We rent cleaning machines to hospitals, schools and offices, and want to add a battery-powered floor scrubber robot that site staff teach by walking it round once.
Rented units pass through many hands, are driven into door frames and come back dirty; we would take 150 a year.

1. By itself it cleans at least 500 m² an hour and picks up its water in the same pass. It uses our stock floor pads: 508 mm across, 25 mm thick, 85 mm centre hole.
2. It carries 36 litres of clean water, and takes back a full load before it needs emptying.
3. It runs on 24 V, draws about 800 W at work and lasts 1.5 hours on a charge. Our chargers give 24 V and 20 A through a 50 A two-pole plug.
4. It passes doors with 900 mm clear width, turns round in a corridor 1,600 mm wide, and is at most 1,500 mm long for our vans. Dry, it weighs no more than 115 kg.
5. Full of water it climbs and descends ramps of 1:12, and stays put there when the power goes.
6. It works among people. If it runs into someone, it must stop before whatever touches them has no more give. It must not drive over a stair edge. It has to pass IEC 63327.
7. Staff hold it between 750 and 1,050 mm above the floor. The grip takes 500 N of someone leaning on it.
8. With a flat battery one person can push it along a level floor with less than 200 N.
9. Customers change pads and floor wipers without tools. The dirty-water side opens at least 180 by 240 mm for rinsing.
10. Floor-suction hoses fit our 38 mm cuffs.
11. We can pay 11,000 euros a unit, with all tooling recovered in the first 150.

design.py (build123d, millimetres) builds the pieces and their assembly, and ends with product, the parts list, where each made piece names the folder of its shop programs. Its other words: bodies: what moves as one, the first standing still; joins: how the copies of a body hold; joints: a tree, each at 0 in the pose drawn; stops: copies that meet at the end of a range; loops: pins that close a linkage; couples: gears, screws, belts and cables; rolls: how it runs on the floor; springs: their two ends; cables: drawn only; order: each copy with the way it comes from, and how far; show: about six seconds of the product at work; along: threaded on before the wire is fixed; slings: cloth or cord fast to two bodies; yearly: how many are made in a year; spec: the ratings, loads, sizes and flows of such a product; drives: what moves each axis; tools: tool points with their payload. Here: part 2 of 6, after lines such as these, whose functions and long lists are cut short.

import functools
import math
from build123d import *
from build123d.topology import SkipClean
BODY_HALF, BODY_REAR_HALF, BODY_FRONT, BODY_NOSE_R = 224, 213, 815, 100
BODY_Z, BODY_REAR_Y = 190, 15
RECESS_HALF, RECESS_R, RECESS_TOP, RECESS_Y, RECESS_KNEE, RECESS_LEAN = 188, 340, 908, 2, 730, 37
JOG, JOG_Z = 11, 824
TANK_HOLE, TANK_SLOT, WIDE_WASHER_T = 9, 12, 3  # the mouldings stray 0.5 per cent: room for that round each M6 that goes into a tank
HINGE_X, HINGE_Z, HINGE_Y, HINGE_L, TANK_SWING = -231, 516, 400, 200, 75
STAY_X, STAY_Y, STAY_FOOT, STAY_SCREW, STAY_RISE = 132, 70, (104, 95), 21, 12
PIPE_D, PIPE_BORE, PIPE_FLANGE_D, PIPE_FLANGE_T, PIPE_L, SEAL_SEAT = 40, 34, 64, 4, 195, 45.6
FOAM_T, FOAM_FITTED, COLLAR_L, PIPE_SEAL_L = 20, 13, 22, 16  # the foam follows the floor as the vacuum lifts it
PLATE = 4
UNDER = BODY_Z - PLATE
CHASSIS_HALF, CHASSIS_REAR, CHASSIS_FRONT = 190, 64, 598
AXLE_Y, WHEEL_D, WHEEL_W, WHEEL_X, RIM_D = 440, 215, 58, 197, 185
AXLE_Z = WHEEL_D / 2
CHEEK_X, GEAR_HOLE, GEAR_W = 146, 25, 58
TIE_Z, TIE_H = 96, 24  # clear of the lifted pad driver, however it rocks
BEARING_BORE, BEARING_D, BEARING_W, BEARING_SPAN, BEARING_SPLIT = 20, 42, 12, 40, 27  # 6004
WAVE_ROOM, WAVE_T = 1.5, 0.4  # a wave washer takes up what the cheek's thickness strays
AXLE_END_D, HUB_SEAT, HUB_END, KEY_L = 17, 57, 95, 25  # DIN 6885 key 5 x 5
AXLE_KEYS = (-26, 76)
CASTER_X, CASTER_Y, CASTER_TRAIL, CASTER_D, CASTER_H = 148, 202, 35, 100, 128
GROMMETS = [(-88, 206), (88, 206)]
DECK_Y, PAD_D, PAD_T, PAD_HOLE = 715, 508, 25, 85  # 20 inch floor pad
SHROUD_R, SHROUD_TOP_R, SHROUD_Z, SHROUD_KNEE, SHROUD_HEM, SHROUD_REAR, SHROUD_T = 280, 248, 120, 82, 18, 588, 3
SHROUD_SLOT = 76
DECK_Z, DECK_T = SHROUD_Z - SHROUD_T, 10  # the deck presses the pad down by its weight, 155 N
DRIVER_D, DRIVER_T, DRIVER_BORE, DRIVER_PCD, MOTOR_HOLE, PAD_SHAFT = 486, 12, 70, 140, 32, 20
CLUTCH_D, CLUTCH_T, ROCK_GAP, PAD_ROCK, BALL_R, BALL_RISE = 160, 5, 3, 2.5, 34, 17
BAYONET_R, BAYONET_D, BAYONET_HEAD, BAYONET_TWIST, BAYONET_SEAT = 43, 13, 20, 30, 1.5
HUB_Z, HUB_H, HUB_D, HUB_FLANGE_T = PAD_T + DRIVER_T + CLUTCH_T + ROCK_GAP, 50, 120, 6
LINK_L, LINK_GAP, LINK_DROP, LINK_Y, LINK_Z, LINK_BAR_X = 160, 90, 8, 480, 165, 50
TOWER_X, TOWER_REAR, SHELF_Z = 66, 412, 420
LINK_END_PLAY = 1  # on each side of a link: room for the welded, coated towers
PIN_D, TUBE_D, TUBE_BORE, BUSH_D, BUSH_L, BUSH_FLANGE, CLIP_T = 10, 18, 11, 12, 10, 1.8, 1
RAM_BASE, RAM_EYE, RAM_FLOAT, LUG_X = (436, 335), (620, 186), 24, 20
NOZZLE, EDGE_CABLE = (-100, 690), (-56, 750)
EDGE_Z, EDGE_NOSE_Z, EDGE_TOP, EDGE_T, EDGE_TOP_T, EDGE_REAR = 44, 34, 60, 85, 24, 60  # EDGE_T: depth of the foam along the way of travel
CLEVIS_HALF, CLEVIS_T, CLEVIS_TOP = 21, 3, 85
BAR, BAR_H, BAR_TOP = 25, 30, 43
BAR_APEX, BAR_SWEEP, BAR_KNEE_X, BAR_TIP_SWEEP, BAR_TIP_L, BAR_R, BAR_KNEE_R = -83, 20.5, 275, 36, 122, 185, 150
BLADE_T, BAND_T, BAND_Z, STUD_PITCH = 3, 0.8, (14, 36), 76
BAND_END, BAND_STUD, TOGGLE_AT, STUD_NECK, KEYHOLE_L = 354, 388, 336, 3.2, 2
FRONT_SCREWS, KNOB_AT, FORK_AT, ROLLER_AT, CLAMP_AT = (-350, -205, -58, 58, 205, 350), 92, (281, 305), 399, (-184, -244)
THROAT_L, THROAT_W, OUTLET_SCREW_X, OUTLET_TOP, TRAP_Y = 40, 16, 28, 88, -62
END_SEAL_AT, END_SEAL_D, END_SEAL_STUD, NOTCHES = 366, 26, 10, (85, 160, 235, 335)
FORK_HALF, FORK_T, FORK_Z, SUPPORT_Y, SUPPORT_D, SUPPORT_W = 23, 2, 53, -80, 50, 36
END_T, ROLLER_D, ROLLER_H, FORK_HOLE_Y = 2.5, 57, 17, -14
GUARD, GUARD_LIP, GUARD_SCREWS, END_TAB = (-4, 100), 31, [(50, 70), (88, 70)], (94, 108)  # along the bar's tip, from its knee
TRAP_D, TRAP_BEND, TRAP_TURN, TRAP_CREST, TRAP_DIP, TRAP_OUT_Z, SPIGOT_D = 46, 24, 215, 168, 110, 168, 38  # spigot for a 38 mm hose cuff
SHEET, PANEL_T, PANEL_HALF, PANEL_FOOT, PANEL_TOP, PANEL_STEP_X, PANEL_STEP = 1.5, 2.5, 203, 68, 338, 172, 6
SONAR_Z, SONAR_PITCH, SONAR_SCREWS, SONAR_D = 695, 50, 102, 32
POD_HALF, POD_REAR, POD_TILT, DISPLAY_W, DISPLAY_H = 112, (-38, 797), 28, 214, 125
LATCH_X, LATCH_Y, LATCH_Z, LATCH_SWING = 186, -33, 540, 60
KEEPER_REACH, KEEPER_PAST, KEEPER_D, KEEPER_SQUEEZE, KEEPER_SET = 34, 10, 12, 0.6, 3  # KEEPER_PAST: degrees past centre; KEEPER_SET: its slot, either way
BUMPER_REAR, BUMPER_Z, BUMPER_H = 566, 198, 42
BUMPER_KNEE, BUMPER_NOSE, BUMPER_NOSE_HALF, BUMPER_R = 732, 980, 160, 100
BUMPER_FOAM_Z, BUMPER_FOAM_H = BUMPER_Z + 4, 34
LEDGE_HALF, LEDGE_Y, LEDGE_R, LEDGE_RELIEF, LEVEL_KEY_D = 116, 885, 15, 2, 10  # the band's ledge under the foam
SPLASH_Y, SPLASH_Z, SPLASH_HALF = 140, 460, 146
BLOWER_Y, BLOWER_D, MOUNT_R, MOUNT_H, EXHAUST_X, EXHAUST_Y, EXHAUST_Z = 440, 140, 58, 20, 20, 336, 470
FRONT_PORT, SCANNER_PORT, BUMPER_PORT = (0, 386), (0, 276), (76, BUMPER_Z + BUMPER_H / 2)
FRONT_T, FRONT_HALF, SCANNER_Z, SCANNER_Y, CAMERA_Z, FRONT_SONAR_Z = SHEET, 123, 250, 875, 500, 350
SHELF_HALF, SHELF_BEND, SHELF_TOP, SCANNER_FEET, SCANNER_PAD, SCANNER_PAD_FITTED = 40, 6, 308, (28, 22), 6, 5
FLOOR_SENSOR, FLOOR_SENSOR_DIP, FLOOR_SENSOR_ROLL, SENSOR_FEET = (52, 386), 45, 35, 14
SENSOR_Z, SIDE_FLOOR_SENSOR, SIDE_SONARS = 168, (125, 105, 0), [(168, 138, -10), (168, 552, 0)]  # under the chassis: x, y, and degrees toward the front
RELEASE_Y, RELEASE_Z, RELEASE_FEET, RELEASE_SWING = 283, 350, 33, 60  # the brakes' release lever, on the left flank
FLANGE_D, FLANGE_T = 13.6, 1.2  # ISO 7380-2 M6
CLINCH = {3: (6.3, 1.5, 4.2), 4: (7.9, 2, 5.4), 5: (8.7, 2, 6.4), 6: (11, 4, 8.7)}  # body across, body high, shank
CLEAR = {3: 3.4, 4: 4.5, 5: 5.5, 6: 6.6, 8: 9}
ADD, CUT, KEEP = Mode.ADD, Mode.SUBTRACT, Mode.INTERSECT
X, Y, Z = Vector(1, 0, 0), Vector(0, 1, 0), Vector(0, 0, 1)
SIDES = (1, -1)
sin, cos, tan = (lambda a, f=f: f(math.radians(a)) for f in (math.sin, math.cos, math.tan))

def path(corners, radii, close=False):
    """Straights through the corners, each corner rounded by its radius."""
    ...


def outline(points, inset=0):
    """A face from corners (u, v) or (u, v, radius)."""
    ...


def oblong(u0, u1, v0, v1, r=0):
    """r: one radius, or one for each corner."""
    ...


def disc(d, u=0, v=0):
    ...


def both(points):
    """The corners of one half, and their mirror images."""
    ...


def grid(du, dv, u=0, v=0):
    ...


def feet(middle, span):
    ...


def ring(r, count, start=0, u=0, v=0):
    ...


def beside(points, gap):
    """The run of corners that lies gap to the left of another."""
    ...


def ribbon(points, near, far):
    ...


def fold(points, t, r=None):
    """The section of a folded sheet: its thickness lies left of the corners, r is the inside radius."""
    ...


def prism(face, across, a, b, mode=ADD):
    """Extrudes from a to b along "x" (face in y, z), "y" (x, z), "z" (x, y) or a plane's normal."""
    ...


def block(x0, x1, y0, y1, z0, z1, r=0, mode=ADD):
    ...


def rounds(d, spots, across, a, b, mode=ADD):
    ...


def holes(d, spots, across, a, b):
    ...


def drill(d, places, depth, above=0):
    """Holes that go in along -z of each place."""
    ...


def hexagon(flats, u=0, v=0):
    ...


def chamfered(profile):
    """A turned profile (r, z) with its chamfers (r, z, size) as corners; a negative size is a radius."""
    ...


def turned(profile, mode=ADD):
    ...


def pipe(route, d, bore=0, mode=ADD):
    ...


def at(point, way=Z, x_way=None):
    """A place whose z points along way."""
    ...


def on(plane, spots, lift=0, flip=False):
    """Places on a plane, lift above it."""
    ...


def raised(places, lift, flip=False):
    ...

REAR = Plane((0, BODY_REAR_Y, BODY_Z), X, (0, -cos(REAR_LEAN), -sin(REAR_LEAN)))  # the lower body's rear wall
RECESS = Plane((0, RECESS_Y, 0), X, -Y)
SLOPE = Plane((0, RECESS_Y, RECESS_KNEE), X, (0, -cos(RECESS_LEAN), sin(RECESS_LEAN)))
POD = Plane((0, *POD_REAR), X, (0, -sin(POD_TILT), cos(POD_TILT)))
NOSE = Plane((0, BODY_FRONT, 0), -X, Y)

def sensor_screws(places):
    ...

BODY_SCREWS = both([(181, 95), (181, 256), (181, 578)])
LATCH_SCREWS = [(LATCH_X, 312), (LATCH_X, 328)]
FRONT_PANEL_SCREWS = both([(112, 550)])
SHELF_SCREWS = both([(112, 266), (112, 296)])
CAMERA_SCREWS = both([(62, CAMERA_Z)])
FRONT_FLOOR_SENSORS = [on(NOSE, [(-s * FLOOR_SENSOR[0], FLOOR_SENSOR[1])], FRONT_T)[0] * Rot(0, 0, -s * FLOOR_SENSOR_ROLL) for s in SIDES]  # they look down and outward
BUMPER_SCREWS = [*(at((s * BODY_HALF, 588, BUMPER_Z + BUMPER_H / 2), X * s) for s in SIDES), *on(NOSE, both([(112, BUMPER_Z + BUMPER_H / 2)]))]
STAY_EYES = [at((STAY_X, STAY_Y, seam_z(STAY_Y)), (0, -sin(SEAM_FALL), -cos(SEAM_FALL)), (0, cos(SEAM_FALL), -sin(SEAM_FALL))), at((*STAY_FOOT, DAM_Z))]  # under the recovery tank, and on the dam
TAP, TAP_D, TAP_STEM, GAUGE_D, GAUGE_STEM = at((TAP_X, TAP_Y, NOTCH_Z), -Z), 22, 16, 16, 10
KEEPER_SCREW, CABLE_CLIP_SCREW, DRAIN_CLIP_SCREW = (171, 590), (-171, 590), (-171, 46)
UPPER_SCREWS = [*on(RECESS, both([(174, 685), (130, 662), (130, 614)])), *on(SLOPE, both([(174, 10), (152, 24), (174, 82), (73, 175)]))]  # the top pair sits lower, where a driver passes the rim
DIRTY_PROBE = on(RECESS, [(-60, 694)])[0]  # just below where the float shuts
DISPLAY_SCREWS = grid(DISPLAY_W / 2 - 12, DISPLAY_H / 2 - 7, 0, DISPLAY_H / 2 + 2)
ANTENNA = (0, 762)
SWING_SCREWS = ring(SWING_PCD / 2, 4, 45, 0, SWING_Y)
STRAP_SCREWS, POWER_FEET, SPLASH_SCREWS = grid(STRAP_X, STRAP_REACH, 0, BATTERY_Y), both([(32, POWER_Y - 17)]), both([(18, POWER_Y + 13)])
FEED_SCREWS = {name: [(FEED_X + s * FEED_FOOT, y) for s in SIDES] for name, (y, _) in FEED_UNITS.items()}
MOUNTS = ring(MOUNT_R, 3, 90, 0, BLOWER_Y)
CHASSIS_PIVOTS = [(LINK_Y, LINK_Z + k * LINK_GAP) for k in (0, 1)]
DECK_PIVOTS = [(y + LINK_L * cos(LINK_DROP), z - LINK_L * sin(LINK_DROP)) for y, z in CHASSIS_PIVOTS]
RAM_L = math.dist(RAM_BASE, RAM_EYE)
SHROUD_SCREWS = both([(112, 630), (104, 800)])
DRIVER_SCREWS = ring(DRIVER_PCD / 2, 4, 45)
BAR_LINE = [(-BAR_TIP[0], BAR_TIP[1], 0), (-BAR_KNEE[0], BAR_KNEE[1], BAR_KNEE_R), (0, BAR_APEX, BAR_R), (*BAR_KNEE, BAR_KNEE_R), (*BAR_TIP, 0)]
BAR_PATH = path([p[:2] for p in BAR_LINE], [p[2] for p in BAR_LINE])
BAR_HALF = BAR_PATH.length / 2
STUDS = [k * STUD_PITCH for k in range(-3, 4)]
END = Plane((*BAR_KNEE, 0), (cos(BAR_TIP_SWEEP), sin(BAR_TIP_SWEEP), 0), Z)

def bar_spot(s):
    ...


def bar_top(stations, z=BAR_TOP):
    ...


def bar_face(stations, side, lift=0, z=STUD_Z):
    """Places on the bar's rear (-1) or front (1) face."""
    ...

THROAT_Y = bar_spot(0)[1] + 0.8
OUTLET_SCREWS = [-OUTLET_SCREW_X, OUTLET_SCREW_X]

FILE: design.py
def make_stay_cord():
    """It lies on the dam and the splash cover, and is taut when the tank is open."""
    top, foot = ((eye * Pos(0, 0, STAY_RISE)).position for eye in STAY_EYES)
    pin = Vector(HINGE_X, HINGE_Y, HINGE_Z)
    taut = (pin + (top - pin).rotate(Axis.Y, -TANK_SWING) - foot).length
    start, end, r = top - Z * 5, foot + Y * 5, 20

    def route(reach):
        return path([start, (top.X, top.Y, foot.Z), (top.X + 8, reach, foot.Z), (foot.X - 24, reach, foot.Z), (foot.X, foot.Y + 50, foot.Z), end], [0, r, r, r, r, 0])

    reach = SPLASH_Y + 100
    reach += (taut - 10 - route(reach).length) / 2
    with BuildPart() as p:
        pipe(route(reach), 3.6)
        with Locations(Location(top, (90, 0, 0)), Location(foot, (0, 90, 0))):
            Torus(4.4, 2)
    return p.part


KEEPER_PIN = (LATCH_Y - KEEPER_REACH * sin(KEEPER_PAST), LATCH_Z + KEEPER_REACH * cos(KEEPER_PAST))
KEEPER_X, KEEPER_L = LATCH_X - 15, 12


def make_latch_base():
    with BuildPart() as p:
        prism(oblong(LATCH_X - 16, LATCH_X + 16, 303, PANEL_TOP, 3), REAR, PANEL_T, PANEL_T + 3)
        for s in SIDES:
            x0, x1 = sorted((LATCH_X + s * 12, LATCH_X + s * 16))
            prism(outline([(-24.5, 503), (-36, 503, 3), (LATCH_Y - 7, LATCH_Z - 6), (LATCH_Y - 6, LATCH_Z + 6, 5), (-27, LATCH_Z + 6, 3), (-27, 524)]), "x", x0, x1)
        rounds(4, [(LATCH_Y, LATCH_Z)], "x", LATCH_X - 14, LATCH_X + 14)
        stop = Plane((0, LATCH_Y, LATCH_Z), X, (0, -cos(LATCH_SWING), -sin(LATCH_SWING)))
        prism(oblong(LATCH_X - 16, LATCH_X + 16, -4, 5), stop, 5, 8)  # the lever opens onto this bridge
        holes(CLEAR[6], LATCH_SCREWS, REAR, 0, PANEL_T + 3)
    return p.part


def make_latch_lever():
    """Its hook runs over the keeper's rubber roller and comes to rest past centre: a pull on the tank only shuts it harder."""
    (y, z), r = KEEPER_PIN, KEEPER_D / 2
    hook, back, tip = z + r - KEEPER_SQUEEZE, y - r, LATCH_Y + 6
    with BuildPart() as p:
        block(LATCH_X - 11.7, LATCH_X + 11.7, LATCH_Y - 5, LATCH_Y + 4, LATCH_Z, LATCH_Z + 14)
        rounds(8, [(LATCH_Y, LATCH_Z)], "x", LATCH_X - 11.7, LATCH_X + 11.7)
        prism(outline([(back - 3, LATCH_Z + 14, 2), (LATCH_Y + 4, LATCH_Z + 14), (LATCH_Y + 4, LATCH_Z + 18), (back, LATCH_Z + 18), (back, hook), (tip - 3, hook), (tip, hook + 2), (tip, hook + 5), (back + 3, hook + 5), (back + 3, 597, 2), (back - 3, 597, 2)]), "x", LATCH_X - 16, LATCH_X + 16)
        block(LATCH_X + 13, LATCH_X + 16, back, LATCH_Y + 4, LATCH_Z + 18, hook)  # cheek
        holes(4.1, [(LATCH_Y, LATCH_Z)], "x", LATCH_X - 20, LATCH_X + 20)
    return p.part


def make_latch_keeper():
    face, (y, z) = RECESS_Y - SHEET, KEEPER_PIN
    with BuildPart() as p:
        block(KEEPER_X - 9, KEEPER_X + 10, face - 2, face, 564, 602)
        prism(outline([(face, z - 9), (face, z + 8), (y - 5, z + 5, 4), (y - 5, z - 5, 4)]), "x", KEEPER_X - 9, KEEPER_X - 2)
        rounds(4, [KEEPER_PIN], "x", KEEPER_X - 2, KEEPER_X + KEEPER_L)
        rounds(7, [KEEPER_PIN], "x", KEEPER_X + KEEPER_L, KEEPER_X + KEEPER_L + 1.5)
        (u, v), r = KEEPER_SCREW, CLEAR[6] / 2
        prism(oblong(u - r, u + r, v - KEEPER_SET - r, v + KEEPER_SET + r, r), RECESS, 0, 5, CUT)  # the latch's pull is set in this slot
    return p.part


def make_upper_panel():
    top = (RECESS_Y + 230 * sin(RECESS_LEAN), RECESS_KNEE + 230 * cos(RECESS_LEAN))
    edge, jog = RECESS_HALF - 7, (JOG_Z - 4 - RECESS_KNEE) / cos(RECESS_LEAN)
    with BuildPart() as p:
        prism(fold([(RECESS_Y, 562), (RECESS_Y, RECESS_KNEE), top], SHEET), "x", -edge, edge)
        with BuildSketch(SLOPE) as waste:
            with BuildLine():
                ThreePointArc((JOG - edge, 148), (0, 208), (edge - JOG, 148))
                Polyline(*both([(edge - JOG, 148), (edge - JOG, jog + 17), (edge, jog), (edge + 5, jog), (edge + 5, 240)]))
            make_face()
        extrude(waste.sketch, amount=5, both=True, mode=CUT)
        drill(TANK_HOLE, [*UPPER_SCREWS, *on(RECESS, [KEEPER_SCREW, CABLE_CLIP_SCREW]), *on(SLOPE, [DRAIN_CLIP_SCREW])], 1, 3)
        drill(GAUGE_D + 10, [DIRTY_PROBE], 1, 3)
    return p.part


def make_display_pod():
    panel = SLOPE.offset(SHEET)
    with BuildPart() as p:
        prism(fold([(POD_HALF, -90), (POD_HALF, 0), (-POD_HALF, 0), (-POD_HALF, -90)], SHEET), Plane(POD.origin, X, -POD.y_dir), -DISPLAY_H - 4, 0)
        prism(oblong(-200, 200, -200, 300), panel, -100, 0, CUT)
        prism(outline([(-60, 700), (40, 700), (40, 742), (-6, 742), (-34, 776), (-60, 776)]), "x", -200, 200, CUT)
        prism(oblong(-80, 80, 24, DISPLAY_H - 20, 5), POD, -3, 1, CUT)
        holes(CLINCH[4][2], DISPLAY_SCREWS, POD, -2, 1)
        holes(10, [ANTENNA], "x", 0, 200)
    return p.part


def make_display():
    with BuildPart() as p:
        block(-DISPLAY_W / 2, DISPLAY_W / 2, 2, DISPLAY_H + 2, 0, 9, 6)
        block(-78, 78, 26, DISPLAY_H - 22, -14, 0, 5)
        block(6 - DISPLAY_W / 2, DISPLAY_W / 2 - 6, 15, DISPLAY_H - 11, 7.5, 9, mode=CUT)
        holes(CLEAR[4], DISPLAY_SCREWS, "z", 0, 9)
        holes(8, DISPLAY_SCREWS, "z", 6, 9)
    return p.part


def make_display_glass():
    with BuildPart() as p:
        block(6 - DISPLAY_W / 2, DISPLAY_W / 2 - 6, 15, DISPLAY_H - 11, 7.5, 9.5)
    return p.part


def make_antenna():
    with BuildPart() as p:
        rounds(10, [(0, 0)], "x", -6, 0)
        rounds(13, [(0, 0)], "x", 0, 22)
        rounds(20, [(0, 0)], "x", 22, 62)
        block(40, 68, -8, 8, 0, 126, 6)
        fillet(p.edges().group_by(Axis.Z)[-1], 4)
    return p.part


def make_front_panel():
    with BuildPart() as p:
        prism(oblong(-FRONT_HALF, FRONT_HALF, BUMPER_Z + BUMPER_H + 2, 568, 5), NOSE, 0, FRONT_T)
        holes(TANK_HOLE, FRONT_PANEL_SCREWS + SHELF_SCREWS + CAMERA_SCREWS, NOSE, 0, FRONT_T)
        holes(SONAR_D + 1, feet((0, FRONT_SONAR_Z), SONAR_PITCH / 2), NOSE, 0, FRONT_T)
        holes(CLEAR[4], feet((0, FRONT_SONAR_Z), SONAR_SCREWS / 2), NOSE, 0, FRONT_T)
        drill(CLINCH[4][2], sensor_screws(FRONT_FLOOR_SENSORS), FRONT_T)
        drill(8, FRONT_FLOOR_SENSORS, FRONT_T)
        holes(22, [FRONT_PORT, SCANNER_PORT], NOSE, 0, FRONT_T)
    return p.part


SCANNER_SCREWS, SHELF_UNDER = grid(*SCANNER_FEET, 0, SCANNER_Y), SCANNER_Z - SCANNER_PAD_FITTED - PLATE


def make_scanner_shelf():
    """An angle that four screws hold to the tank. It carries the scanner clear of the nose, for a view of 225 degrees."""
    back, tip = BODY_FRONT + FRONT_T, SCANNER_Y + 38
    with BuildPart() as p:
        prism(fold([(back, SHELF_TOP), (back, SHELF_UNDER), (tip, SHELF_UNDER)], PLATE, SHELF_BEND), "x", -SHELF_HALF, SHELF_HALF)
        block(-SHELF_HALF, SHELF_HALF, BODY_FRONT, tip, 0, SHELF_TOP, (0, 0, 10, 10), KEEP)
        prism(oblong(-FRONT_HALF, FRONT_HALF, SHELF_UNDER + PLATE + SHELF_BEND + 2, SHELF_TOP, 6), NOSE, FRONT_T, FRONT_T + PLATE)
        holes(TANK_HOLE, SHELF_SCREWS, NOSE, FRONT_T, FRONT_T + PLATE)
        holes(30, [SCANNER_PORT], NOSE, FRONT_T, FRONT_T + PLATE)
        holes(CLEAR[5], SCANNER_SCREWS, "z", SHELF_UNDER, SHELF_UNDER + PLATE)
    return p.part


def sensor_flange():
    block(-SENSOR_FEET - 5, SENSOR_FEET + 5, -14, 14, 0, FOOT_T, 4)
    holes(CLEAR[4], feet((0, 0), SENSOR_FEET), "z", 0, FOOT_T)


def make_floor_sensor():
    """One at each corner looks down at the floor outside the wheels' track, for a stair or an edge."""
    with BuildPart() as p:
        sensor_flange()
        prism(outline([(-14, 0), (14, 0), (14, 26, 2), (4, 26), (-14, 26 - 18 / tan(FLOOR_SENSOR_DIP))]), "x", -9, 9)
        drill(6, [at((x, -5, 26 - 9 / tan(FLOOR_SENSOR_DIP)), (0, -sin(FLOOR_SENSOR_DIP), cos(FLOOR_SENSOR_DIP))) for x in (-4, 4)], 1, 1)
    return p.part


def make_side_sonar():
    """Two on each side watch the floor that shroud, squeegee and rear box sweep in a turn."""
    with BuildPart() as p:
        sensor_flange()
        turned([(0, 0), (9, 0), (9, 16, 1), (7, 16), (7, 15), (0, 15)])
    return p.part


def make_sensor_lug():
    with BuildPart() as p:
        block(-SENSOR_FEET - 7, SENSOR_FEET + 7, -16, UNDER - SENSOR_Z, -PLATE, 0, (5, 5, 0, 0))
        holes(4, feet((0, 0), SENSOR_FEET), "z", -PLATE, 0)
        holes(12, [(0, 0)], "z", -PLATE, 0)
    return p.part


RELEASE_DRUM, RELEASE_OUT, RELEASE_PIN_R = 16, 40, 15


def make_release_base():
    """Its drum draws the cables of both brakes, and has a detent at each end of the swing."""
    top = RELEASE_DRUM + 6.2
    with BuildPart() as p:
        block(-RELEASE_FEET - 9, RELEASE_FEET + 9, -14, 14, 0, FOOT_T, 6)
        block(-17, 17, -RELEASE_OUT, 0, 0, RELEASE_DRUM - 2, 3)
        turned([(0, 0), (22, 0), (22, RELEASE_DRUM, 1), (4, RELEASE_DRUM), (4, top), (7, top), (7, top + 2, 1), (0, top + 2)])
        with BuildSketch(Plane.XY.offset(RELEASE_DRUM)):
            SlotArc(Edge.make_circle(RELEASE_PIN_R, start_angle=90 - RELEASE_SWING, end_angle=90), 5.04)
        extrude(amount=-5, mode=CUT)
        holes(TANK_HOLE, feet((0, 0), RELEASE_FEET), "z", 0, FOOT_T)
    return p.part


def make_release_lever():
    low, high = RELEASE_DRUM + 0.02, RELEASE_DRUM + 6.18
    with BuildPart() as p:
        rounds(40, [(0, 0)], "z", low, high)
        prism(outline(both([(8, 0), (8, 60, 30), (13, 80, 30), (13, 110, 10)])), "z", low, high)
        rounds(5, [(0, RELEASE_PIN_R)], "z", low - 4, low)
        holes(8.1, [(0, 0)], "z", low, high)
    return p.part


BUMPER_LINE = [(-BODY_HALF, BUMPER_REAR, 0), (-BODY_HALF, BODY_FRONT, BODY_NOSE_R), (BODY_HALF, BODY_FRONT, BODY_NOSE_R), (BODY_HALF, BUMPER_REAR, 0)]


def make_bumper_band():
    """A ledge, folded forward from its lower edge, carries the foam's nose, and ends behind the scanner's front."""
    under, root, notch = BUMPER_FOAM_Z - SHEET, BUMPER_FOAM_Z + 2 * SHEET, LEDGE_HALF + LEDGE_RELIEF
    with BuildPart() as p:
        prism(ribbon(BUMPER_LINE, 0, SHEET), "z", BUMPER_Z, BUMPER_Z + BUMPER_H)
        prism(oblong(-notch, notch, 0, root, LEDGE_RELIEF / 2), "y", BODY_FRONT, BODY_FRONT + SHEET, CUT)
        prism(fold([(BODY_FRONT, root), (BODY_FRONT, under), (LEDGE_Y, under)], SHEET), "x", -LEDGE_HALF, LEDGE_HALF)
        fillet(p.edges().filter_by(Axis.Z).group_by(Axis.Y)[-1], LEDGE_R)
        holes(LEVEL_KEY_D, SCANNER_SCREWS, "z", under, BUMPER_FOAM_Z)
        drill(TANK_HOLE, [*BUMPER_SCREWS, *on(NOSE, [BUMPER_PORT])], 1, 3)
    return p.part


def make_bumper_edge():
    """Thin along the flanks; in front its foam stands 67 ahead of the scanner, for what overhangs the shroud's bumper."""
    flank, start = BODY_HALF + SHEET + 5, BUMPER_REAR + 42
    with BuildPart() as p:
        prism(outline(both([(flank, start), (flank, BUMPER_KNEE, BUMPER_R), (BUMPER_NOSE_HALF, BUMPER_NOSE, BUMPER_R)])), "z", BUMPER_FOAM_Z, BUMPER_FOAM_Z + BUMPER_FOAM_H)
        prism(outline(beside(BUMPER_LINE, SHEET)), "z", 0, 300, CUT)
        block(-LEDGE_HALF, LEDGE_HALF, BODY_FRONT, BODY_FRONT + 2 * SHEET, BUMPER_Z, BUMPER_FOAM_Z + SHEET, mode=CUT)  # room for the ledge's bend
        drill(FLANGE_D + 4, BUMPER_SCREWS[2:], 0, 8)
        drill(8, BUMPER_SCREWS[2:], 0, BUMPER_NOSE - BODY_FRONT)
        holes(LEVEL_KEY_D, SCANNER_SCREWS, "z", BUMPER_Z, BUMPER_Z + BUMPER_H)  # for the key that levels the scanner
    return p.part


# ---------------------------------------------------------------- wheels
def make_chassis_plate():
    gap = TOWER_X + PLATE
    with BuildPart() as p:
        prism(outline(both([(CHASSIS_HALF, CHASSIS_REAR, 12), (CHASSIS_HALF, CHASSIS_FRONT, 20), (gap, CHASSIS_FRONT, 5), (gap, TOWER_REAR - 6, 4)])), "z", UNDER, BODY_Z)
        for x, y in BODY_SCREWS:
            block(x - TANK_HOLE / 2, x + TANK_HOLE / 2, y - TANK_SLOT / 2, y + TANK_SLOT / 2, UNDER, BODY_Z, TANK_HOLE / 2, CUT)
        holes(CLEAR[6], POWER_FEET, "z", UNDER, BODY_Z)
        holes(CLINCH[6][2], SWING_SCREWS + STRAP_SCREWS, "z", UNDER, BODY_Z)
        holes(4, [s for spots in FEED_SCREWS.values() for s in spots], "z", UNDER, BODY_Z)
        holes(36, both([(CASTER_X, CASTER_Y)]), "z", UNDER, BODY_Z)  # for the socket on the casters' nuts
        holes(32, GROMMETS, "z", UNDER, BODY_Z)
        holes(50, [(EXHAUST_X, EXHAUST_Y)], "z", UNDER, BODY_Z)
    return p.part


def make_cheek():
    with BuildPart() as p:
        prism(outline([(-84, UNDER - AXLE_Z), (-46, -46, 22), (46, -46, 22), (74, UNDER - AXLE_Z)]), "x", 0, PLATE)
        holes(50.3, [(0, 0)], "x", 0, PLATE)
        holes(CLEAR[6], grid(GEAR_HOLE, GEAR_HOLE), "x", 0, PLATE)
        holes(16, [(LINK_Y - AXLE_Y, LINK_Z - AXLE_Z)], "x", 0, PLATE)  # the lower link's pin goes in here
    return p.part


def make_cross_tie():
    """It keeps the cheeks from spreading under the overhung wheels."""
    with BuildPart() as p:
        block(-CHEEK_X, CHEEK_X, 0, PLATE, TIE_Z, TIE_Z + TIE_H)
    return p.part


def make_caster_bracket():
    with BuildPart() as p:
        prism(fold([(-40, UNDER), (-40, CASTER_H), (40, CASTER_H), (40, UNDER)], PLATE, 5), "y", -35, 35)
        holes(12.5, [(0, 0)], "z", 0, UNDER)
    return p.part


def make_tower():
    with BuildPart() as p:
        prism(outline([(TOWER_REAR, UNDER - 10, 4), (LINK_Y - 20, LINK_Z - 18, 10), (LINK_Y + 20, LINK_Z - 18, 12), (LINK_Y + 20, SHELF_Z), (TOWER_REAR, SHELF_Z)]), "x", 0, PLATE)
        holes(PIN_D + 0.3, CHASSIS_PIVOTS, "x", 0, PLATE)
        holes(16, [RAM_BASE], "x", 0, PLATE)  # the actuator's pin goes in here
    return p.part


def make_blower_shelf():
    with BuildPart() as p:
        block(-TOWER_X - PLATE, TOWER_X + PLATE, BLOWER_Y - 66, BLOWER_Y + 72, SHELF_Z, SHELF_Z + PLATE, 12)
        holes(94, [(0, BLOWER_Y)], "z", SHELF_Z, SHELF_Z + PLATE)
        holes(CLEAR[6], MOUNTS, "z", SHELF_Z, SHELF_Z + PLATE)
    return p.part


SEAL_D, SEAL_W, HOUSING_FLANGE, HOUSING_L = 35, 7, 12, 51
BEARING_SEAT, BEARING_ROOM, SPIGOT_SHORT = BEARING_D + 0.02, BEARING_SPAN + WAVE_ROOM, 1  # H7: the outer rings can slide
HOUSING = [(BEARING_SEAT / 2, SPIGOT_SHORT, 0.5), (25, SPIGOT_SHORT, 0.5), (25, PLATE), (44, PLATE, 0.5), (44, HOUSING_FLANGE, 0.5), (28, HOUSING_FLANGE), (28, HOUSING_L, 1), (13, HOUSING_L), (13, BEARING_ROOM + SEAL_W), (SEAL_D / 2, BEARING_ROOM + SEAL_W), (SEAL_D / 2, BEARING_ROOM, 0.5), (BEARING_SEAT / 2, BEARING_ROOM)]
AXLE = [(0, -52), (AXLE_END_D / 2 - 0.02, -52, 1), (AXLE_END_D / 2 - 0.02, 0), (BEARING_BORE / 2, 0, 0.5), (BEARING_BORE / 2, BEARING_W), (12.5, BEARING_W, 0.5), (12.5, BEARING_SPAN - BEARING_W, 0.5), (BEARING_BORE / 2, BEARING_SPAN - BEARING_W), (BEARING_BORE / 2, HUB_SEAT, 0.5), (AXLE_END_D / 2 - 0.02, HUB_SEAT), (AXLE_END_D / 2 - 0.02, HUB_END - 0.5, 1), (0, HUB_END - 0.5)]
AXLE_TAP, KEY_SLOT = 18, 4.97  # P9


def make_bearing_housing():
    with BuildPart() as p:
        turned(HOUSING)
        holes(CLEAR[6], grid(GEAR_HOLE, GEAR_HOLE), "z", 0, HOUSING_FLANGE)
    return p.part


def make_wave_washer():
    """Three waves, 3 high when free; drawn a tenth into each of the faces that it presses on."""
    swing = (WAVE_ROOM + 0.2 - WAVE_T) / 2
    rims = [Edge.make_spline([Vector(r * cos(a), r * sin(a), swing * (1 + cos(3 * a)) - 0.1) for a in range(0, 360, 10)], periodic=True) for r in (17.6, 20.7)]
    with BuildPart() as p:
        add(Solid.extrude(Face.make_surface_from_curves(*rims), Z * WAVE_T))
    return p.part


def key_slot(z, shaft, width, length, depth, mode):
    """A key, or its slot, on the +y side of a shaft along z."""
    prism(oblong(-width / 2, width / 2, z - length / 2, z + length / 2, width / 2), "y", shaft / 2 - depth, shaft / 2 - depth + width, mode)


def make_axle():
    with BuildPart() as p:
        turned(AXLE)
        holes(6, [(0, 0)], "z", HUB_END - 0.5 - AXLE_TAP, HUB_END)
        for z in AXLE_KEYS:
            key_slot(z, AXLE_END_D, KEY_SLOT, KEY_L, 3, CUT)
    return p.part

def make_key(width, length):
    with BuildPart() as p:
        key_slot(0, 0, width, length, 0, ADD)
    return p.part


def make_tube(d, bore, length):
    """Bearing rings, seals, spacers and washers."""
    with BuildPart() as p:
        turned([(bore / 2, 0), (d / 2, 0), (d / 2, length), (bore / 2, length)])
    return p.part


MOTOR_RISE, MOTOR_END = 38, -188
BRAKE_Y, BRAKE_DROP = RELEASE_Y - AXLE_Y, 2


def make_wheel_gearmotor():
    """About its hollow shaft; the flange faces x = GEAR_W / 2 and x = -GEAR_W / 2 are alike."""
    with BuildPart() as p:
        prism(outline([(-36, -35, 8), (35, -35, 8), (35, 35, 8), (10, 70, 6), (-50, 70, 4), (-50, 0, 4)]), "x", -GEAR_W / 2, GEAR_W / 2)
        rounds(GEAR_W, [(0, MOTOR_RISE)], "y", -140, -50)  # motor
        rounds(GEAR_W - 4, [(0, MOTOR_RISE)], "y", -170, -140)  # brake
        rounds(44, [(0, MOTOR_RISE)], "y", MOTOR_END, -170)  # encoder
        block(-3, 3, BRAKE_Y - 3, BRAKE_Y + 3, -BRAKE_DROP - 4, MOTOR_RISE)  # brake release
        block(-GEAR_W / 2, 5 - GEAR_W / 2, BRAKE_Y - 5, BRAKE_Y + 5, -BRAKE_DROP - 5, MOTOR_RISE)  # seat of its cable's sheath
        holes(2.5, [(BRAKE_Y, -BRAKE_DROP)], "x", -GEAR_W / 2, 5 - GEAR_W / 2)
        holes(30.2, [(0, 0)], "x", -GEAR_W, GEAR_W)
        for s in SIDES:
            holes(37, [(0, 0)], "x", *sorted((s * GEAR_W / 2, s * (GEAR_W / 2 - 2))))
            holes(6, grid(GEAR_HOLE, GEAR_HOLE), "x", *sorted((s * GEAR_W / 2, s * (GEAR_W / 2 - 16))))
    return p.part


def make_hollow_shaft():
    with BuildPart() as p:
        rounds(30, [(0, 0)], "z", 3 - GEAR_W, -3)
        holes(AXLE_END_D, [(0, 0)], "z", -GEAR_W, 0)
        block(-2.5, 2.5, 0, AXLE_END_D / 2 + 2.3, -GEAR_W, 0, mode=CUT)
    return p.part


TYRE_IN, TYRE_OUT = WHEEL_X - CHEEK_X, WHEEL_X + WHEEL_W - CHEEK_X


def make_wheel_rim():
    r = RIM_D / 2
    with BuildPart() as p:
        turned([(AXLE_END_D / 2, HUB_SEAT, 0.3), (22, HUB_SEAT), (22, HUB_END - 6, -3), (r - 5, HUB_END - 3, -3), (r - 5, TYRE_IN + 1), (r, TYRE_IN + 1), (r, TYRE_OUT, -1.5), (r - 7, TYRE_OUT, -2), (r - 12, HUB_END + 4, -6), (30, HUB_END + 7, -6), (20, HUB_END + 11, -2), (17, HUB_END + 11), (17, HUB_END), (AXLE_END_D / 2, HUB_END)])
        block(-2.5, 2.5, 0, AXLE_END_D / 2 + 2.3, HUB_SEAT, HUB_END, mode=CUT)
    return p.part


def make_tyre():
    with BuildPart() as p:
        turned([(RIM_D / 2, TYRE_IN), (AXLE_Z, TYRE_IN, -6), (AXLE_Z, TYRE_OUT, -6), (RIM_D / 2, TYRE_OUT)])
    return p.part


def make_caster_top():
    with BuildPart() as p:
        turned([(0, CASTER_H - 18), (8, CASTER_H - 18), (8, CASTER_H - 10), (31, CASTER_H - 10), (31, CASTER_H, 2), (6, CASTER_H), (6, CASTER_H + 24, 1), (0, CASTER_H + 24)])
    return p.part


def make_caster_fork():
    top, r = CASTER_H - 10.1, CASTER_D / 2
    with BuildPart() as p:
        prism(outline([(-34, top), (30, top), (26, top - 20, 10), (14 - CASTER_TRAIL, r - 12, 10), (-14 - CASTER_TRAIL, r - 12, 10), (-14 - CASTER_TRAIL, r + 20, 20)]), "x", -26, 26)
        block(-23, 23, -80, 80, 0, top - 10, mode=CUT)
        holes(16.1, [(0, 0)], "z", CASTER_H - 18.1, top)
        rounds(10, [(-CASTER_TRAIL, r)], "x", -26, 26)
        for s in SIDES:
            prism(hexagon(13, -CASTER_TRAIL, r), "x", *sorted((s * 26, s * 31)))
    return p.part


def make_caster_tyre():
    with BuildPart() as p:
        turned([(33, -18), (CASTER_D / 2, -18, -9), (CASTER_D / 2, 18, -9), (33, 18)])
    return p.part


def make_caster_hub():
    with BuildPart() as p:
        turned([(5.05, -22.7), (12, -22.7), (14, -14), (28, -14), (30, -18.5), (33, -18.5), (33, 18.5), (30, 18.5), (28, 14), (14, 14), (12, 22.7), (5.05, 22.7)])
    return p.part


# ---------------------------------------------------------------- shroud
@functools.cache
def shroud_form(inset=0):
    """The whole dome, from which the shroud is trimmed."""
    line = beside([(SHROUD_R + 1, SHROUD_HEM - 4, 0), (SHROUD_R - 3, SHROUD_KNEE, 45), (SHROUD_TOP_R, SHROUD_Z, 6), (0, SHROUD_Z, 0)], inset)
    with BuildPart() as p:
        revolve(Plane.XZ * outline([*line, (0, line[0][1])]), Axis.Z)
    return p.part


SHROUD_OPENING = oblong(-SHROUD_SLOT, SHROUD_SLOT, SHROUD_REAR - DECK_Y - 20, SHROUD_SLOT, (10, 10, SHROUD_SLOT, SHROUD_SLOT))


def make_shroud():
    with BuildPart() as p:
        add(shroud_form())
        add(shroud_form(SHROUD_T), mode=CUT)
        block(-300, 300, SHROUD_REAR - DECK_Y, 300, SHROUD_HEM, 200, mode=KEEP)
        prism(SHROUD_OPENING, "z", 0, 200, CUT)
        holes(CLEAR[5], [(x, y - DECK_Y) for x, y in SHROUD_SCREWS], "z", 0, 200)
        holes(20, [(NOZZLE[0], NOZZLE[1] - DECK_Y)], "z", 0, 200)
        holes(6, [(0, EDGE_Z)], "y", 260, 300)  # the safety edge's lead
    return p.part


def shroud_r(z):
    return SHROUD_R + 1 - 4 * (z - SHROUD_HEM + 4) / (SHROUD_KNEE - SHROUD_HEM + 4)


def make_shroud_edge():
    """The shroud is the first to meet an obstacle, so it has a safety bumper of its own: a crescent of foam across its whole width, 85 deep along the way of travel. It gives 60, and the robot stops in 56."""
    r, glued = shroud_r(EDGE_Z), 0.3
    with BuildPart() as p:
        loft([Pos(0, depth, z) * disc(2 * r) for depth, z in ((EDGE_T, SHROUD_HEM), (EDGE_T, EDGE_NOSE_Z), (EDGE_TOP_T, EDGE_TOP))], ruled=True)
        prism(oblong(-SHROUD_R, SHROUD_R, EDGE_REAR, SHROUD_R + EDGE_T + 10), "z", 0, SHROUD_Z, KEEP)
        turned([(0, 0), (shroud_r(0) - glued, 0), (shroud_r(SHROUD_KNEE) - glued, SHROUD_KNEE), (0, SHROUD_KNEE)], CUT)
    return p.part


def make_deck_plate():
    with BuildPart() as p:
        block(-130, 130, 600, 824, DECK_Z - DECK_T, DECK_Z, 24)
        holes(10, [EDGE_CABLE], "z", 0, DECK_Z)
        holes(56.3, [(0, DECK_Y)], "z", 0, DECK_Z)
        holes(CLEAR[8], grid(MOTOR_HOLE, MOTOR_HOLE, 0, DECK_Y), "z", 0, DECK_Z)
        holes(5, SHROUD_SCREWS, "z", 0, DECK_Z)
        holes(8, [NOZZLE], "z", 0, DECK_Z)
    return p.part


def make_deck_tower():
    top = DECK_PIVOTS[1][1] + 18
    with BuildPart() as p:
        prism(outline([(604, DECK_Z), (700, DECK_Z), (658, top, 14), (604, top, 14)]), "x", 0, PLATE)
        holes(PIN_D + 0.3, DECK_PIVOTS, "x", 0, PLATE)
        holes(16, [RAM_EYE], "x", 0, PLATE)  # the actuator's pin goes in here
    return p.part


def make_lug_bridge():
    with BuildPart() as p:
        block(-TOWER_X, TOWER_X, TOWER_REAR, TOWER_REAR + PLATE, RAM_BASE[1] - 25, RAM_BASE[1] + 25)
    return p.part


def make_base_lug():
    (y, z), root = RAM_BASE, TOWER_REAR + PLATE
    with BuildPart() as p:
        prism(outline([(root, z - 22), (y + 10, z - 9, 8), (y + 10, z + 9, 8), (root, z + 22)]), "x", 0, PLATE)
        holes(PIN_D + 0.3, [RAM_BASE], "x", 0, PLATE)
    return p.part


def make_deck_lug():
    y, z = RAM_EYE
    with BuildPart() as p:
        prism(outline([(602, DECK_Z), (y + 8.5, DECK_Z), (y + 8.5, z + 11, 8), (y - 11, z + 11, 8)]), "x", 0, PLATE)
        holes(PIN_D + 0.3, [RAM_EYE], "x", 0, PLATE)
    return p.part


def make_link_bar():
    with BuildPart() as p:
        prism(oblong(-15, LINK_L + 15, -15, 15, 15), "x", 0, PLATE)
        holes(TUBE_D + 0.2, [(0, 0), (LINK_L, 0)], "x", 0, PLATE)
    return p.part


def pivot_tube(half):
    """A tube with a seat for a flanged bush at each end."""
    seat = half - BUSH_L
    return [(BUSH_D / 2, -half, 0.4), (TUBE_D / 2, -half, 0.4), (TUBE_D / 2, half, 0.4), (BUSH_D / 2, half, 0.4), (BUSH_D / 2, seat), (TUBE_BORE / 2, seat), (TUBE_BORE / 2, -seat), (BUSH_D / 2, -seat)]


def pivot_pin(half):
    """A pin of drawn h9 bar, with a groove for a DIN 6799 clip 8 just outside each half."""
    r, a, b = PIN_D / 2, half + 0.2, half + 0.25 + CLIP_T + 0.05
    one = [(r, a), (4, a), (4, b), (r, b), (r, b + 2, 0.8), (0, b + 2)]
    return [*((q[0], -q[1], *q[2:]) for q in one[::-1]), *one]


ARM_TUBE_HALF = CLEVIS_HALF - BUSH_FLANGE - 0.5  # with room to roll in the clevis
LINK_TUBE_HALF = TOWER_X - BUSH_FLANGE - LINK_END_PLAY
LINK_TUBE, ARM_TUBE = pivot_tube(LINK_TUBE_HALF), pivot_tube(ARM_TUBE_HALF)
LINK_PIN, ARM_PIN = pivot_pin(TOWER_X + PLATE), pivot_pin(CLEVIS_HALF + CLEVIS_T)
RAM_EYE_HALF = 9
RAM_SPACER_D, RAM_SPACER_BORE, RAM_SPACER_L = 16, 10.3, LUG_X - RAM_EYE_HALF - 0.5
RAM_SPACER = [(RAM_SPACER_BORE / 2, 0), (RAM_SPACER_D / 2, 0, 0.4), (RAM_SPACER_D / 2, RAM_SPACER_L, 0.4), (RAM_SPACER_BORE / 2, RAM_SPACER_L)]


def make_turned(profile):
    with BuildPart() as p:
        turned(profile)
    return p.part


def make_bush(bore, d, length, flange_d):
    """A flanged polymer bush; the flange stands on z = 0."""
    with BuildPart() as p:
        turned([(bore / 2 + 0.03, -length), (d / 2 + 0.02, -length, 0.3), (d / 2 + 0.02, 0), (flange_d / 2, 0), (flange_d / 2, BUSH_FLANGE), (bore / 2 + 0.03, BUSH_FLANGE)])
    return p.part


RAM_BODY = 150


def make_deck_actuator():
    with BuildPart() as p:
        rounds(20, [(0, 0)], "x", -RAM_EYE_HALF, RAM_EYE_HALF)
        block(-RAM_EYE_HALF, RAM_EYE_HALF, -10, 10, 0, 16)
        block(-17, 47, -17, 17, 14, 46, 16)  # gear case
        rounds(30, [(31, 0)], "z", 46, 118)  # motor
        rounds(28, [(0, 0)], "z", 46, RAM_BODY)
        holes(18.1, [(0, 0)], "z", 50, RAM_BODY)
        holes(PIN_D + 0.1, [(0, 0)], "x", -20, 20)
    return p.part


def make_deck_actuator_rod():
    with BuildPart() as p:
        rounds(18, [(0, 0)], "z", 90, RAM_L - RAM_FLOAT - 12)
        prism(oblong(-10, 10, RAM_L - RAM_FLOAT - 16, RAM_L + 10, 8), "x", -RAM_EYE_HALF, RAM_EYE_HALF)
        prism(oblong(-5.05, 5.05, RAM_L - RAM_FLOAT - 5.05, RAM_L + 5.05, 5.05), "x", -20, 20, CUT)  # the deck floats in this slot, 23 up and down
    return p.part


PAD_MOTOR_H = 186


def make_pad_gearmotor():
    with BuildPart() as p:
        turned([(13, -3), (28, -3, 0.5), (28, 0), (55, 0), (55, 18, 2), (50, 18), (50, 72, 3), (45, 72), (45, PAD_MOTOR_H - 22), (47, PAD_MOTOR_H - 22), (47, PAD_MOTOR_H, -6), (0, PAD_MOTOR_H), (0, 40), (12.55, 40), (12.55, -3)])
        holes(8, grid(MOTOR_HOLE, MOTOR_HOLE), "z", 0, 16)
    return p.part


def make_pad_shaft():
    top = HUB_Z + HUB_H
    with BuildPart() as p:
        turned([(4, HUB_Z + 2), (PAD_SHAFT / 2 - 0.02, HUB_Z + 2, 1), (PAD_SHAFT / 2 - 0.02, top), (12.5, top), (12.5, DECK_Z + 39.9), (0, DECK_Z + 39.9), (0, HUB_Z + 24), (4, HUB_Z + 24)])
        key_slot(HUB_Z + HUB_H / 2 + 3, PAD_SHAFT, 5.97, 32, 3.5, CUT)  # P9
    return p.part


def ball(r, low, high, z):
    """The corners of an arc about (0, z), between two angles from straight down."""
    middle, out = (low + high) / 2, r / cos((high - low) / 2)
    return [(r * sin(low), z - r * cos(low)), (out * sin(middle), z - out * cos(middle), -r), (r * sin(high), z - r * cos(high))]


HUB_BALL = ball(BALL_R, 36, math.degrees(math.acos(BALL_RISE / BALL_R)), BALL_RISE)
HUB_NOSE, HUB_POCKET = -HUB_BALL[0][1], 27
PAD_HUB = [(PAD_SHAFT / 2, 0, 0.5), (HUB_POCKET / 2, 0), (HUB_POCKET / 2, -HUB_NOSE), *HUB_BALL, (HUB_D / 2, 0, 0.5), (HUB_D / 2, HUB_FLANGE_T, 0.5), (20, HUB_FLANGE_T), (20, HUB_H, 1), (PAD_SHAFT / 2, HUB_H, 0.5)]
PAD_KEYWAY = PAD_SHAFT / 2 + 2.8  # DIN 6885 key 6 x 6
BAYONETS = ring(BAYONET_R, 3)
LOCK_BORE, LOCK_LIP, LOCK_BARB, LOCK_D, LOCK_Z = 50, PAD_T + 2.5, 0.7, 98, 15


@functools.cache
def keyholes():
    """A lug's head comes up through the wide end, and the hub's turning draws it to the narrow one."""
    with BuildSketch(mode=Mode.PRIVATE) as s:
        for k, entry in enumerate(ring(BAYONET_R, 3, BAYONET_TWIST)):
            SlotArc(Edge.make_circle(BAYONET_R, start_angle=120 * k, end_angle=120 * k + BAYONET_TWIST), BAYONET_D + 2)
            add(disc(BAYONET_HEAD + 2, *entry))
    return s.sketch


def make_pad_hub():
    """It presses on the pad driver with its ball, and drives it by three lugs."""
    slots = keyholes()
    with BuildPart() as p:
        turned(PAD_HUB)
        block(0, PAD_KEYWAY, -3, 3, 0, HUB_H, mode=CUT)
        prism(slots, "z", 0, HUB_FLANGE_T, CUT)
        holes(BAYONET_HEAD + 1, BAYONETS, "z", HUB_FLANGE_T - BAYONET_SEAT, HUB_FLANGE_T)  # the lifted driver hangs in these seats
    return p.part


def make_clutch_plate():
    """The driver rocks on its seat, and a twist by hand drops it off the hub."""
    foot, top, centre, r = PAD_T + DRIVER_T, HUB_Z - ROCK_GAP, HUB_Z + BALL_RISE, BALL_R + 0.2
    seat, spigot = ball(r, 30, math.degrees(math.acos((centre - top) / r)), centre), DRIVER_BORE / 2 - 0.2
    neck = HUB_Z + HUB_FLANGE_T + 2.5
    lug = Plane.XZ * outline(chamfered([(0, top), (BAYONET_D / 2, top), (BAYONET_D / 2, neck), (BAYONET_HEAD / 2, neck), (BAYONET_HEAD / 2, neck + 4, 2.5), (0, neck + 4)]))
    with BuildPart() as p:
        turned([(LOCK_BORE / 2, PAD_T, 0.8), (spigot, PAD_T, 0.8), (spigot, foot), (CLUTCH_D / 2, foot), (CLUTCH_D / 2, top), *seat[::-1], (seat[0][0], LOCK_LIP + 3.5), (LOCK_BORE / 2 + 2, LOCK_LIP + 3.5), (LOCK_BORE / 2 + 2, LOCK_LIP), (LOCK_BORE / 2, LOCK_LIP)])
        with Locations(*ring(BAYONET_R, 3, 90)):
            add(Solid.revolve(lug, 360, Axis.Z))
        holes(CLEAR[6], DRIVER_SCREWS, "z", foot, top)
    return p.part


def make_pad_clip():
    """A centre lock: it squeezes the pad's inner rim flat, and so lies 15 above the floor. A finger pulls it out by its bar."""
    r, lip, top = LOCK_BORE / 2 - 0.2, LOCK_LIP - 0.1, LOCK_Z + 3
    tip = LOCK_BORE / 2 + LOCK_BARB
    leg = outline([(r - 1.5, top), (r, top), (r, lip), (tip, lip + tip - r), (tip, lip + 1.2), (r - 0.3, lip + 3.2), (r - 1.5, lip + 3.2)])
    with BuildPart() as p:
        turned([(r - 3, LOCK_Z), (LOCK_D / 2, LOCK_Z, 1), (LOCK_D / 2, top), (PAD_HOLE / 2 - 0.5, top), (PAD_HOLE / 2 - 0.5, PAD_T), (PAD_HOLE / 2 - 2.5, PAD_T), (PAD_HOLE / 2 - 2.5, top), (r - 3, top)])
        block(-r, r, -4, 4, LOCK_Z, top)
        for k in range(3):
            revolve(Plane.XZ.rotated((0, 0, 74 + 120 * k)) * leg, Axis.Z, 32)
    return p.part


def make_pad_driver():
    with BuildPart() as p:
        rounds(DRIVER_D, [(0, 0)], "z", 0, DRIVER_T)
        holes(DRIVER_BORE, [(0, 0)], "z", 0, DRIVER_T)
        holes(7, DRIVER_SCREWS, "z", 0, DRIVER_T)
        holes(36, ring(math.dist(NOZZLE, (0, DECK_Y)), 12), "z", 0, DRIVER_T)  # water falls through these
    return p.part


def make_pad_grip():
    with BuildPart() as p:
        prism(disc(480) - disc(250), "z", 0, 2)
    return p.part


def make_pad():
    with BuildPart() as p:
        turned([(PAD_HOLE / 2, 0), (PAD_D / 2, 0, 2), (PAD_D / 2, PAD_T, 2), (PAD_HOLE / 2, PAD_T)])
    return p.part


def make_nozzle():
    route = path([(0, 0, -12), (0, 0, 13), (0, -24, 13)], [0, 6, 0])
    with BuildPart() as p:
        pipe(route, 8)
        prism(hexagon(14), "z", 0, 6)
        pipe(route, 5, mode=CUT)
    return p.part


# ---------------------------------------------------------------- squeegee
def make_squeegee_bar():
    with BuildPart() as p:
        prism(ribbon(BAR_LINE, -BAR / 2, BAR / 2), "z", BAR_TOP - BAR_H, BAR_TOP)
        prism(THROAT, "z", 0, BAR_TOP, CUT)
        for d, places, depth, _ in BAR_HOLES:
            drill(d, places, depth, 1)
    return p.part


THROAT = oblong(-THROAT_L / 2, THROAT_L / 2, THROAT_Y - THROAT_W / 2, THROAT_Y + THROAT_W / 2, THROAT_W / 2 - 0.1)
END_SEALS = raised(bar_top([-END_SEAL_AT, END_SEAL_AT]), -BAR_H, True)
BAR_HOLES = [  # size, places, depth, depth of thread
    (6, bar_top([s * a for s in SIDES for a in (*FORK_AT, ROLLER_AT)] + list(CLAMP_AT)), BAR_H + 6, BAR_H + 2),
    (8, bar_top([-KNOB_AT, KNOB_AT]), BAR_H + 8, BAR_H + 2.5),
    (5, bar_top(OUTLET_SCREWS), BAR_H + 6, BAR_H + 2),
    (5, bar_face(FRONT_SCREWS, 1), 14, 10.5),
    (6, bar_face([*STUDS, -BAND_STUD, BAND_STUD], -1), 11, None),
    (6, END_SEALS, END_SEAL_STUD + 6, END_SEAL_STUD + 2),
]


def strip(side, near, t, z0, z1, start=-BAR_HALF, end=BAR_HALF):
    """A blade or band that follows the bar's rear (-1) or front (1) face."""
    prism(ribbon(BAR_LINE, side * (BAR / 2 + near), side * (BAR / 2 + near + t)), "z", z0, z1)
    for s, way in ((start, -1), (end, 1)):
        if abs(s) < BAR_HALF:
            prism(oblong(-40, 40, -60, 60), Plane((*bar_spot(s), 0), Z.cross(BAR_PATH % (0.5 + s / 2 / BAR_HALF)), BAR_PATH % (0.5 + s / 2 / BAR_HALF) * way), 0, 100, CUT)


def make_rear_blade():
    with BuildPart() as p:
        strip(-1, 0, BLADE_T, 0, BAR_TOP)
        drill(6.5, bar_face([*STUDS, -BAND_STUD, BAND_STUD], -1), 1, 5)
    return p.part


def make_front_blade():
    with BuildPart() as p:
        strip(1, 0, BLADE_T, 0, BAR_TOP)
        drill(CLEAR[5], bar_face(FRONT_SCREWS, 1), 1, 5)
        for place in bar_face([s * a for s in SIDES for a in NOTCHES], 1, 0, 0):  # notches let the water in
            prism(oblong(-4, 4, -9, 9, 3), Plane(place), -1, 5, CUT)
        for s in SIDES:  # the tips rise least, and are trimmed to clear the floor by 25
            prism(outline([(s * 40, 0), (-s * 4, 8), (-s * 4, 0)]), Plane(bar_face([s * BAR_HALF], 1, 0, 0)[0]), -1, 5, CUT)
    return p.part


def make_end_seal():
    """It shuts the suction channel at each end: the blades squeeze it, and it slides on the floor as they do."""
    with BuildPart() as p:
        turned([(0, -END_SEAL_STUD), (3, -END_SEAL_STUD, 0.6), (3, 0), (END_SEAL_D / 2, 0), (END_SEAL_D / 2, BAR_TOP - BAR_H, 0.5), (0, BAR_TOP - BAR_H)])
    return p.part


def keyhole(plane, way, low, high):
    """It slips over a band stud's head, and is drawn along onto its neck."""
    prism(oblong(*sorted((-way * STUD_NECK / 2, way * KEYHOLE_L)), -STUD_NECK / 2 - 0.2, STUD_NECK / 2 + 0.2, 1.5), plane, low, high, CUT)
    holes(CLEAR[6], [(way * KEYHOLE_L, 0)], plane, low, high)


def make_band_stud():
    r, neck = 3, BLADE_T + 1.6
    with BuildPart() as p:
        turned([(0, -9.5), (r + 0.03, -9.5, 0.5), (r + 0.03, 0), (r, 0), (r, BLADE_T - 0.1), (STUD_NECK / 2, BLADE_T - 0.1), (STUD_NECK / 2, neck), (r, neck), (r, 6.5, 0.5), (0, 6.5)])
    return p.part


def make_rear_band():
    with BuildPart() as p:
        strip(-1, BLADE_T, BAND_T, *BAND_Z, -BAND_STUD - 10, BAND_END)
        for place in bar_face(STUDS, -1):
            prism(oblong(-9, 9, -3.3, 3.3, 3.3), Plane(place), 1, 6, CUT)
        keyhole(Plane(bar_face([-BAND_STUD], -1)[0]), 1, 1, 6)
    return p.part


def make_front_band():
    with BuildPart() as p:
        strip(1, BLADE_T, BAND_T, *BAND_Z, 14 - BAR_HALF, BAR_HALF - 14)
        drill(CLEAR[5], bar_face(FRONT_SCREWS, 1), 0, 6)
    return p.part


def make_blade_screw():
    """Its collar holds the knurled head off the band, for the fingers."""
    with BuildPart() as p:
        turned([(0, -12), (2.5, -12, 0.5), (2.5, 0), (5, 0, 0.5), (5, 7.5), (10, 7.5, 0.5), (10, 11.5, 0.5), (0, 11.5)])
    return p.part


def make_toggle_latch():
    """It sits on the band's end, and draws it toward the stud; band and latch come off as one."""
    stud = BAND_STUD - TOGGLE_AT
    with BuildPart() as p:
        block(-16, 16, -7, 7, 0, 1, 2)
        for s in SIDES:
            prism(outline([(-4, 0), (16, 0), (16, 9, 3), (0, 9, 3)]), "y", *sorted((s * 5.5, s * 7)))
        prism(outline([(-22, 5), (-22, 7, 1), (2, 11, 4), (14, 9), (14, 4), (0, 6)]), "y", -6, 6)  # lever
        prism(ribbon([(10, 5, 0), (24, 5, 4), (38, -0.6, 4), (stud + 7, -0.6, 0)], 0, 1.2), "y", -5.5, 5.5)  # hook
        keyhole(Plane.XY.move(Pos(stud, 0, 0)), -1, -1, 1)
    return p.part


def make_support_fork(side):
    x, top = side * BAR_KNEE_X, FORK_Z + FORK_T
    with BuildPart() as p:
        prism(fold([(x + FORK_HALF, 14), (x + FORK_HALF, top), (x - FORK_HALF, top), (x - FORK_HALF, 14)], FORK_T), "y", SUPPORT_Y - 12, 42)
        prism(outline([(SUPPORT_Y + 14, 0), (SUPPORT_Y + 34, BAR_TOP + 1, 8), (60, BAR_TOP + 1), (60, 0)]), "x", -400, 400, CUT)
        prism(outline([(SUPPORT_Y - 20, 30), (SUPPORT_Y - 1, 40), (SUPPORT_Y - 1, 60), (SUPPORT_Y - 20, 60)]), "x", -400, 400, CUT)
        prism(oblong(SUPPORT_Y - 3.3, SUPPORT_Y + 3.3, SUPPORT_D / 2 - 5.3, SUPPORT_D / 2 + 5.3, 3.3), "x", -400, 400, CUT)  # the blade's pressure is set in these slots
        holes(CLEAR[6], [bar_spot(side * s) for s in FORK_AT], "z", 0, top)
        holes(5, [(x, FORK_HOLE_Y)], "z", 0, top)
    return p.part


def make_support_wheel():
    with BuildPart() as p:
        turned([(4.1, -20.6), (7, -20.6), (8, -SUPPORT_W / 2), (SUPPORT_D / 2, -SUPPORT_W / 2, -13), (SUPPORT_D / 2, SUPPORT_W / 2, -13), (8, SUPPORT_W / 2), (7, 20.6), (4.1, 20.6)])
    return p.part


END_Z = FORK_Z + FORK_T
GUARD_FACE = Plane(END.origin, END.x_dir, -END.y_dir).offset(-GUARD_LIP)


def make_end_bracket(side):
    tip, lip, top = BAR_TIP_L + 0.5, GUARD_LIP, END_Z + END_T
    along, across = Plane(END.origin, END.y_dir, END.x_dir), Plane(END.origin, END.x_dir, -END.y_dir)
    with BuildPart() as p:
        prism(outline([(-26, -14, 8), (10, -24, 20), (tip - 10, -24, 4), (tip - 10, lip - 8, 4), (-26, lip - 8, 8)]), END, END_Z, top)
        prism(fold([(0, END_Z), (lip + END_T, END_Z), (lip + END_T, 90)], END_T), along, *GUARD)  # guard along the front
        holes(CLEAR[4], GUARD_SCREWS, across, -50, -lip + 1)
        for u, v in zip(GUARD, SIDES):
            prism(outline([(u, 78), (u + v * 12, 90), (u, 90)]), across, -50, -lip + 1, CUT)
        prism(fold([(tip + END_T, 12), (tip + END_T, top), (tip - 20, top)], END_T), across, -15, 15)  # guards the ends of bar and blades
        prism(fold([(-20, top), (-30, top), (-30, 24)], END_T), along, *END_TAB)  # guards the end of the band
        holes(CLEAR[6], [bar_spot(s) for s in (*FORK_AT, ROLLER_AT)], "z", END_Z, top)
        if side < 0:
            mirror(about=Plane.YZ, mode=Mode.REPLACE)
    return p.part


ROLLER_SEAT = 13
ROLLER = [(5.1, 0, 0.5), (ROLLER_D / 2, 0, -4), (ROLLER_D / 2, ROLLER_H, -4), (7, ROLLER_H, 0.5), (7, ROLLER_SEAT), (5.1, ROLLER_SEAT)]
CLAMP = Plane(bar_top([sum(CLAMP_AT) / 2])[0].position, (cos(BAR_SWEEP), -sin(BAR_SWEEP), 0), Z)


def make_blade_guard():
    half = abs(CLAMP_AT[0] - CLAMP_AT[1]) / 2 + 14
    with BuildPart() as p:
        prism(fold([(-12, 0), (24, 0), (24, 22)], END_T), "x", -half, half)
        for s in SIDES:
            prism(outline([(s * half, 14), (s * (half - 22), 22), (s * half, 22)]), "y", 0, 30, CUT)
        holes(CLEAR[6], feet((0, 0), half - 14), "z", 0, END_T)
    return p.part


OUTLET_W, OUTLET_L, OUTLET_THROAT, OUTLET_ROOM = 70, 50, 22, 34
TRAP_WALL = 3
TRAP_BORE = SPIGOT_D - 2 * TRAP_WALL


def make_outlet():
    spots = [bar_spot(s) for s in OUTLET_SCREWS]
    with BuildPart() as p:
        block(-OUTLET_W / 2, OUTLET_W / 2, TRAP_Y - OUTLET_L / 2, TRAP_Y + OUTLET_L / 2, BAR_TOP, OUTLET_TOP, 3)
        prism(THROAT, "z", BAR_TOP, BAR_TOP + OUTLET_THROAT, CUT)
        holes(TRAP_BORE, [(0, TRAP_Y)], "z", OUTLET_TOP - OUTLET_ROOM, OUTLET_TOP)
        holes(SEAL_SEAT, [(0, TRAP_Y)], "z", OUTLET_TOP - PIPE_SEAL_L, OUTLET_TOP)
        holes(CLEAR[5], spots, "z", BAR_TOP, OUTLET_TOP)
    return p.part
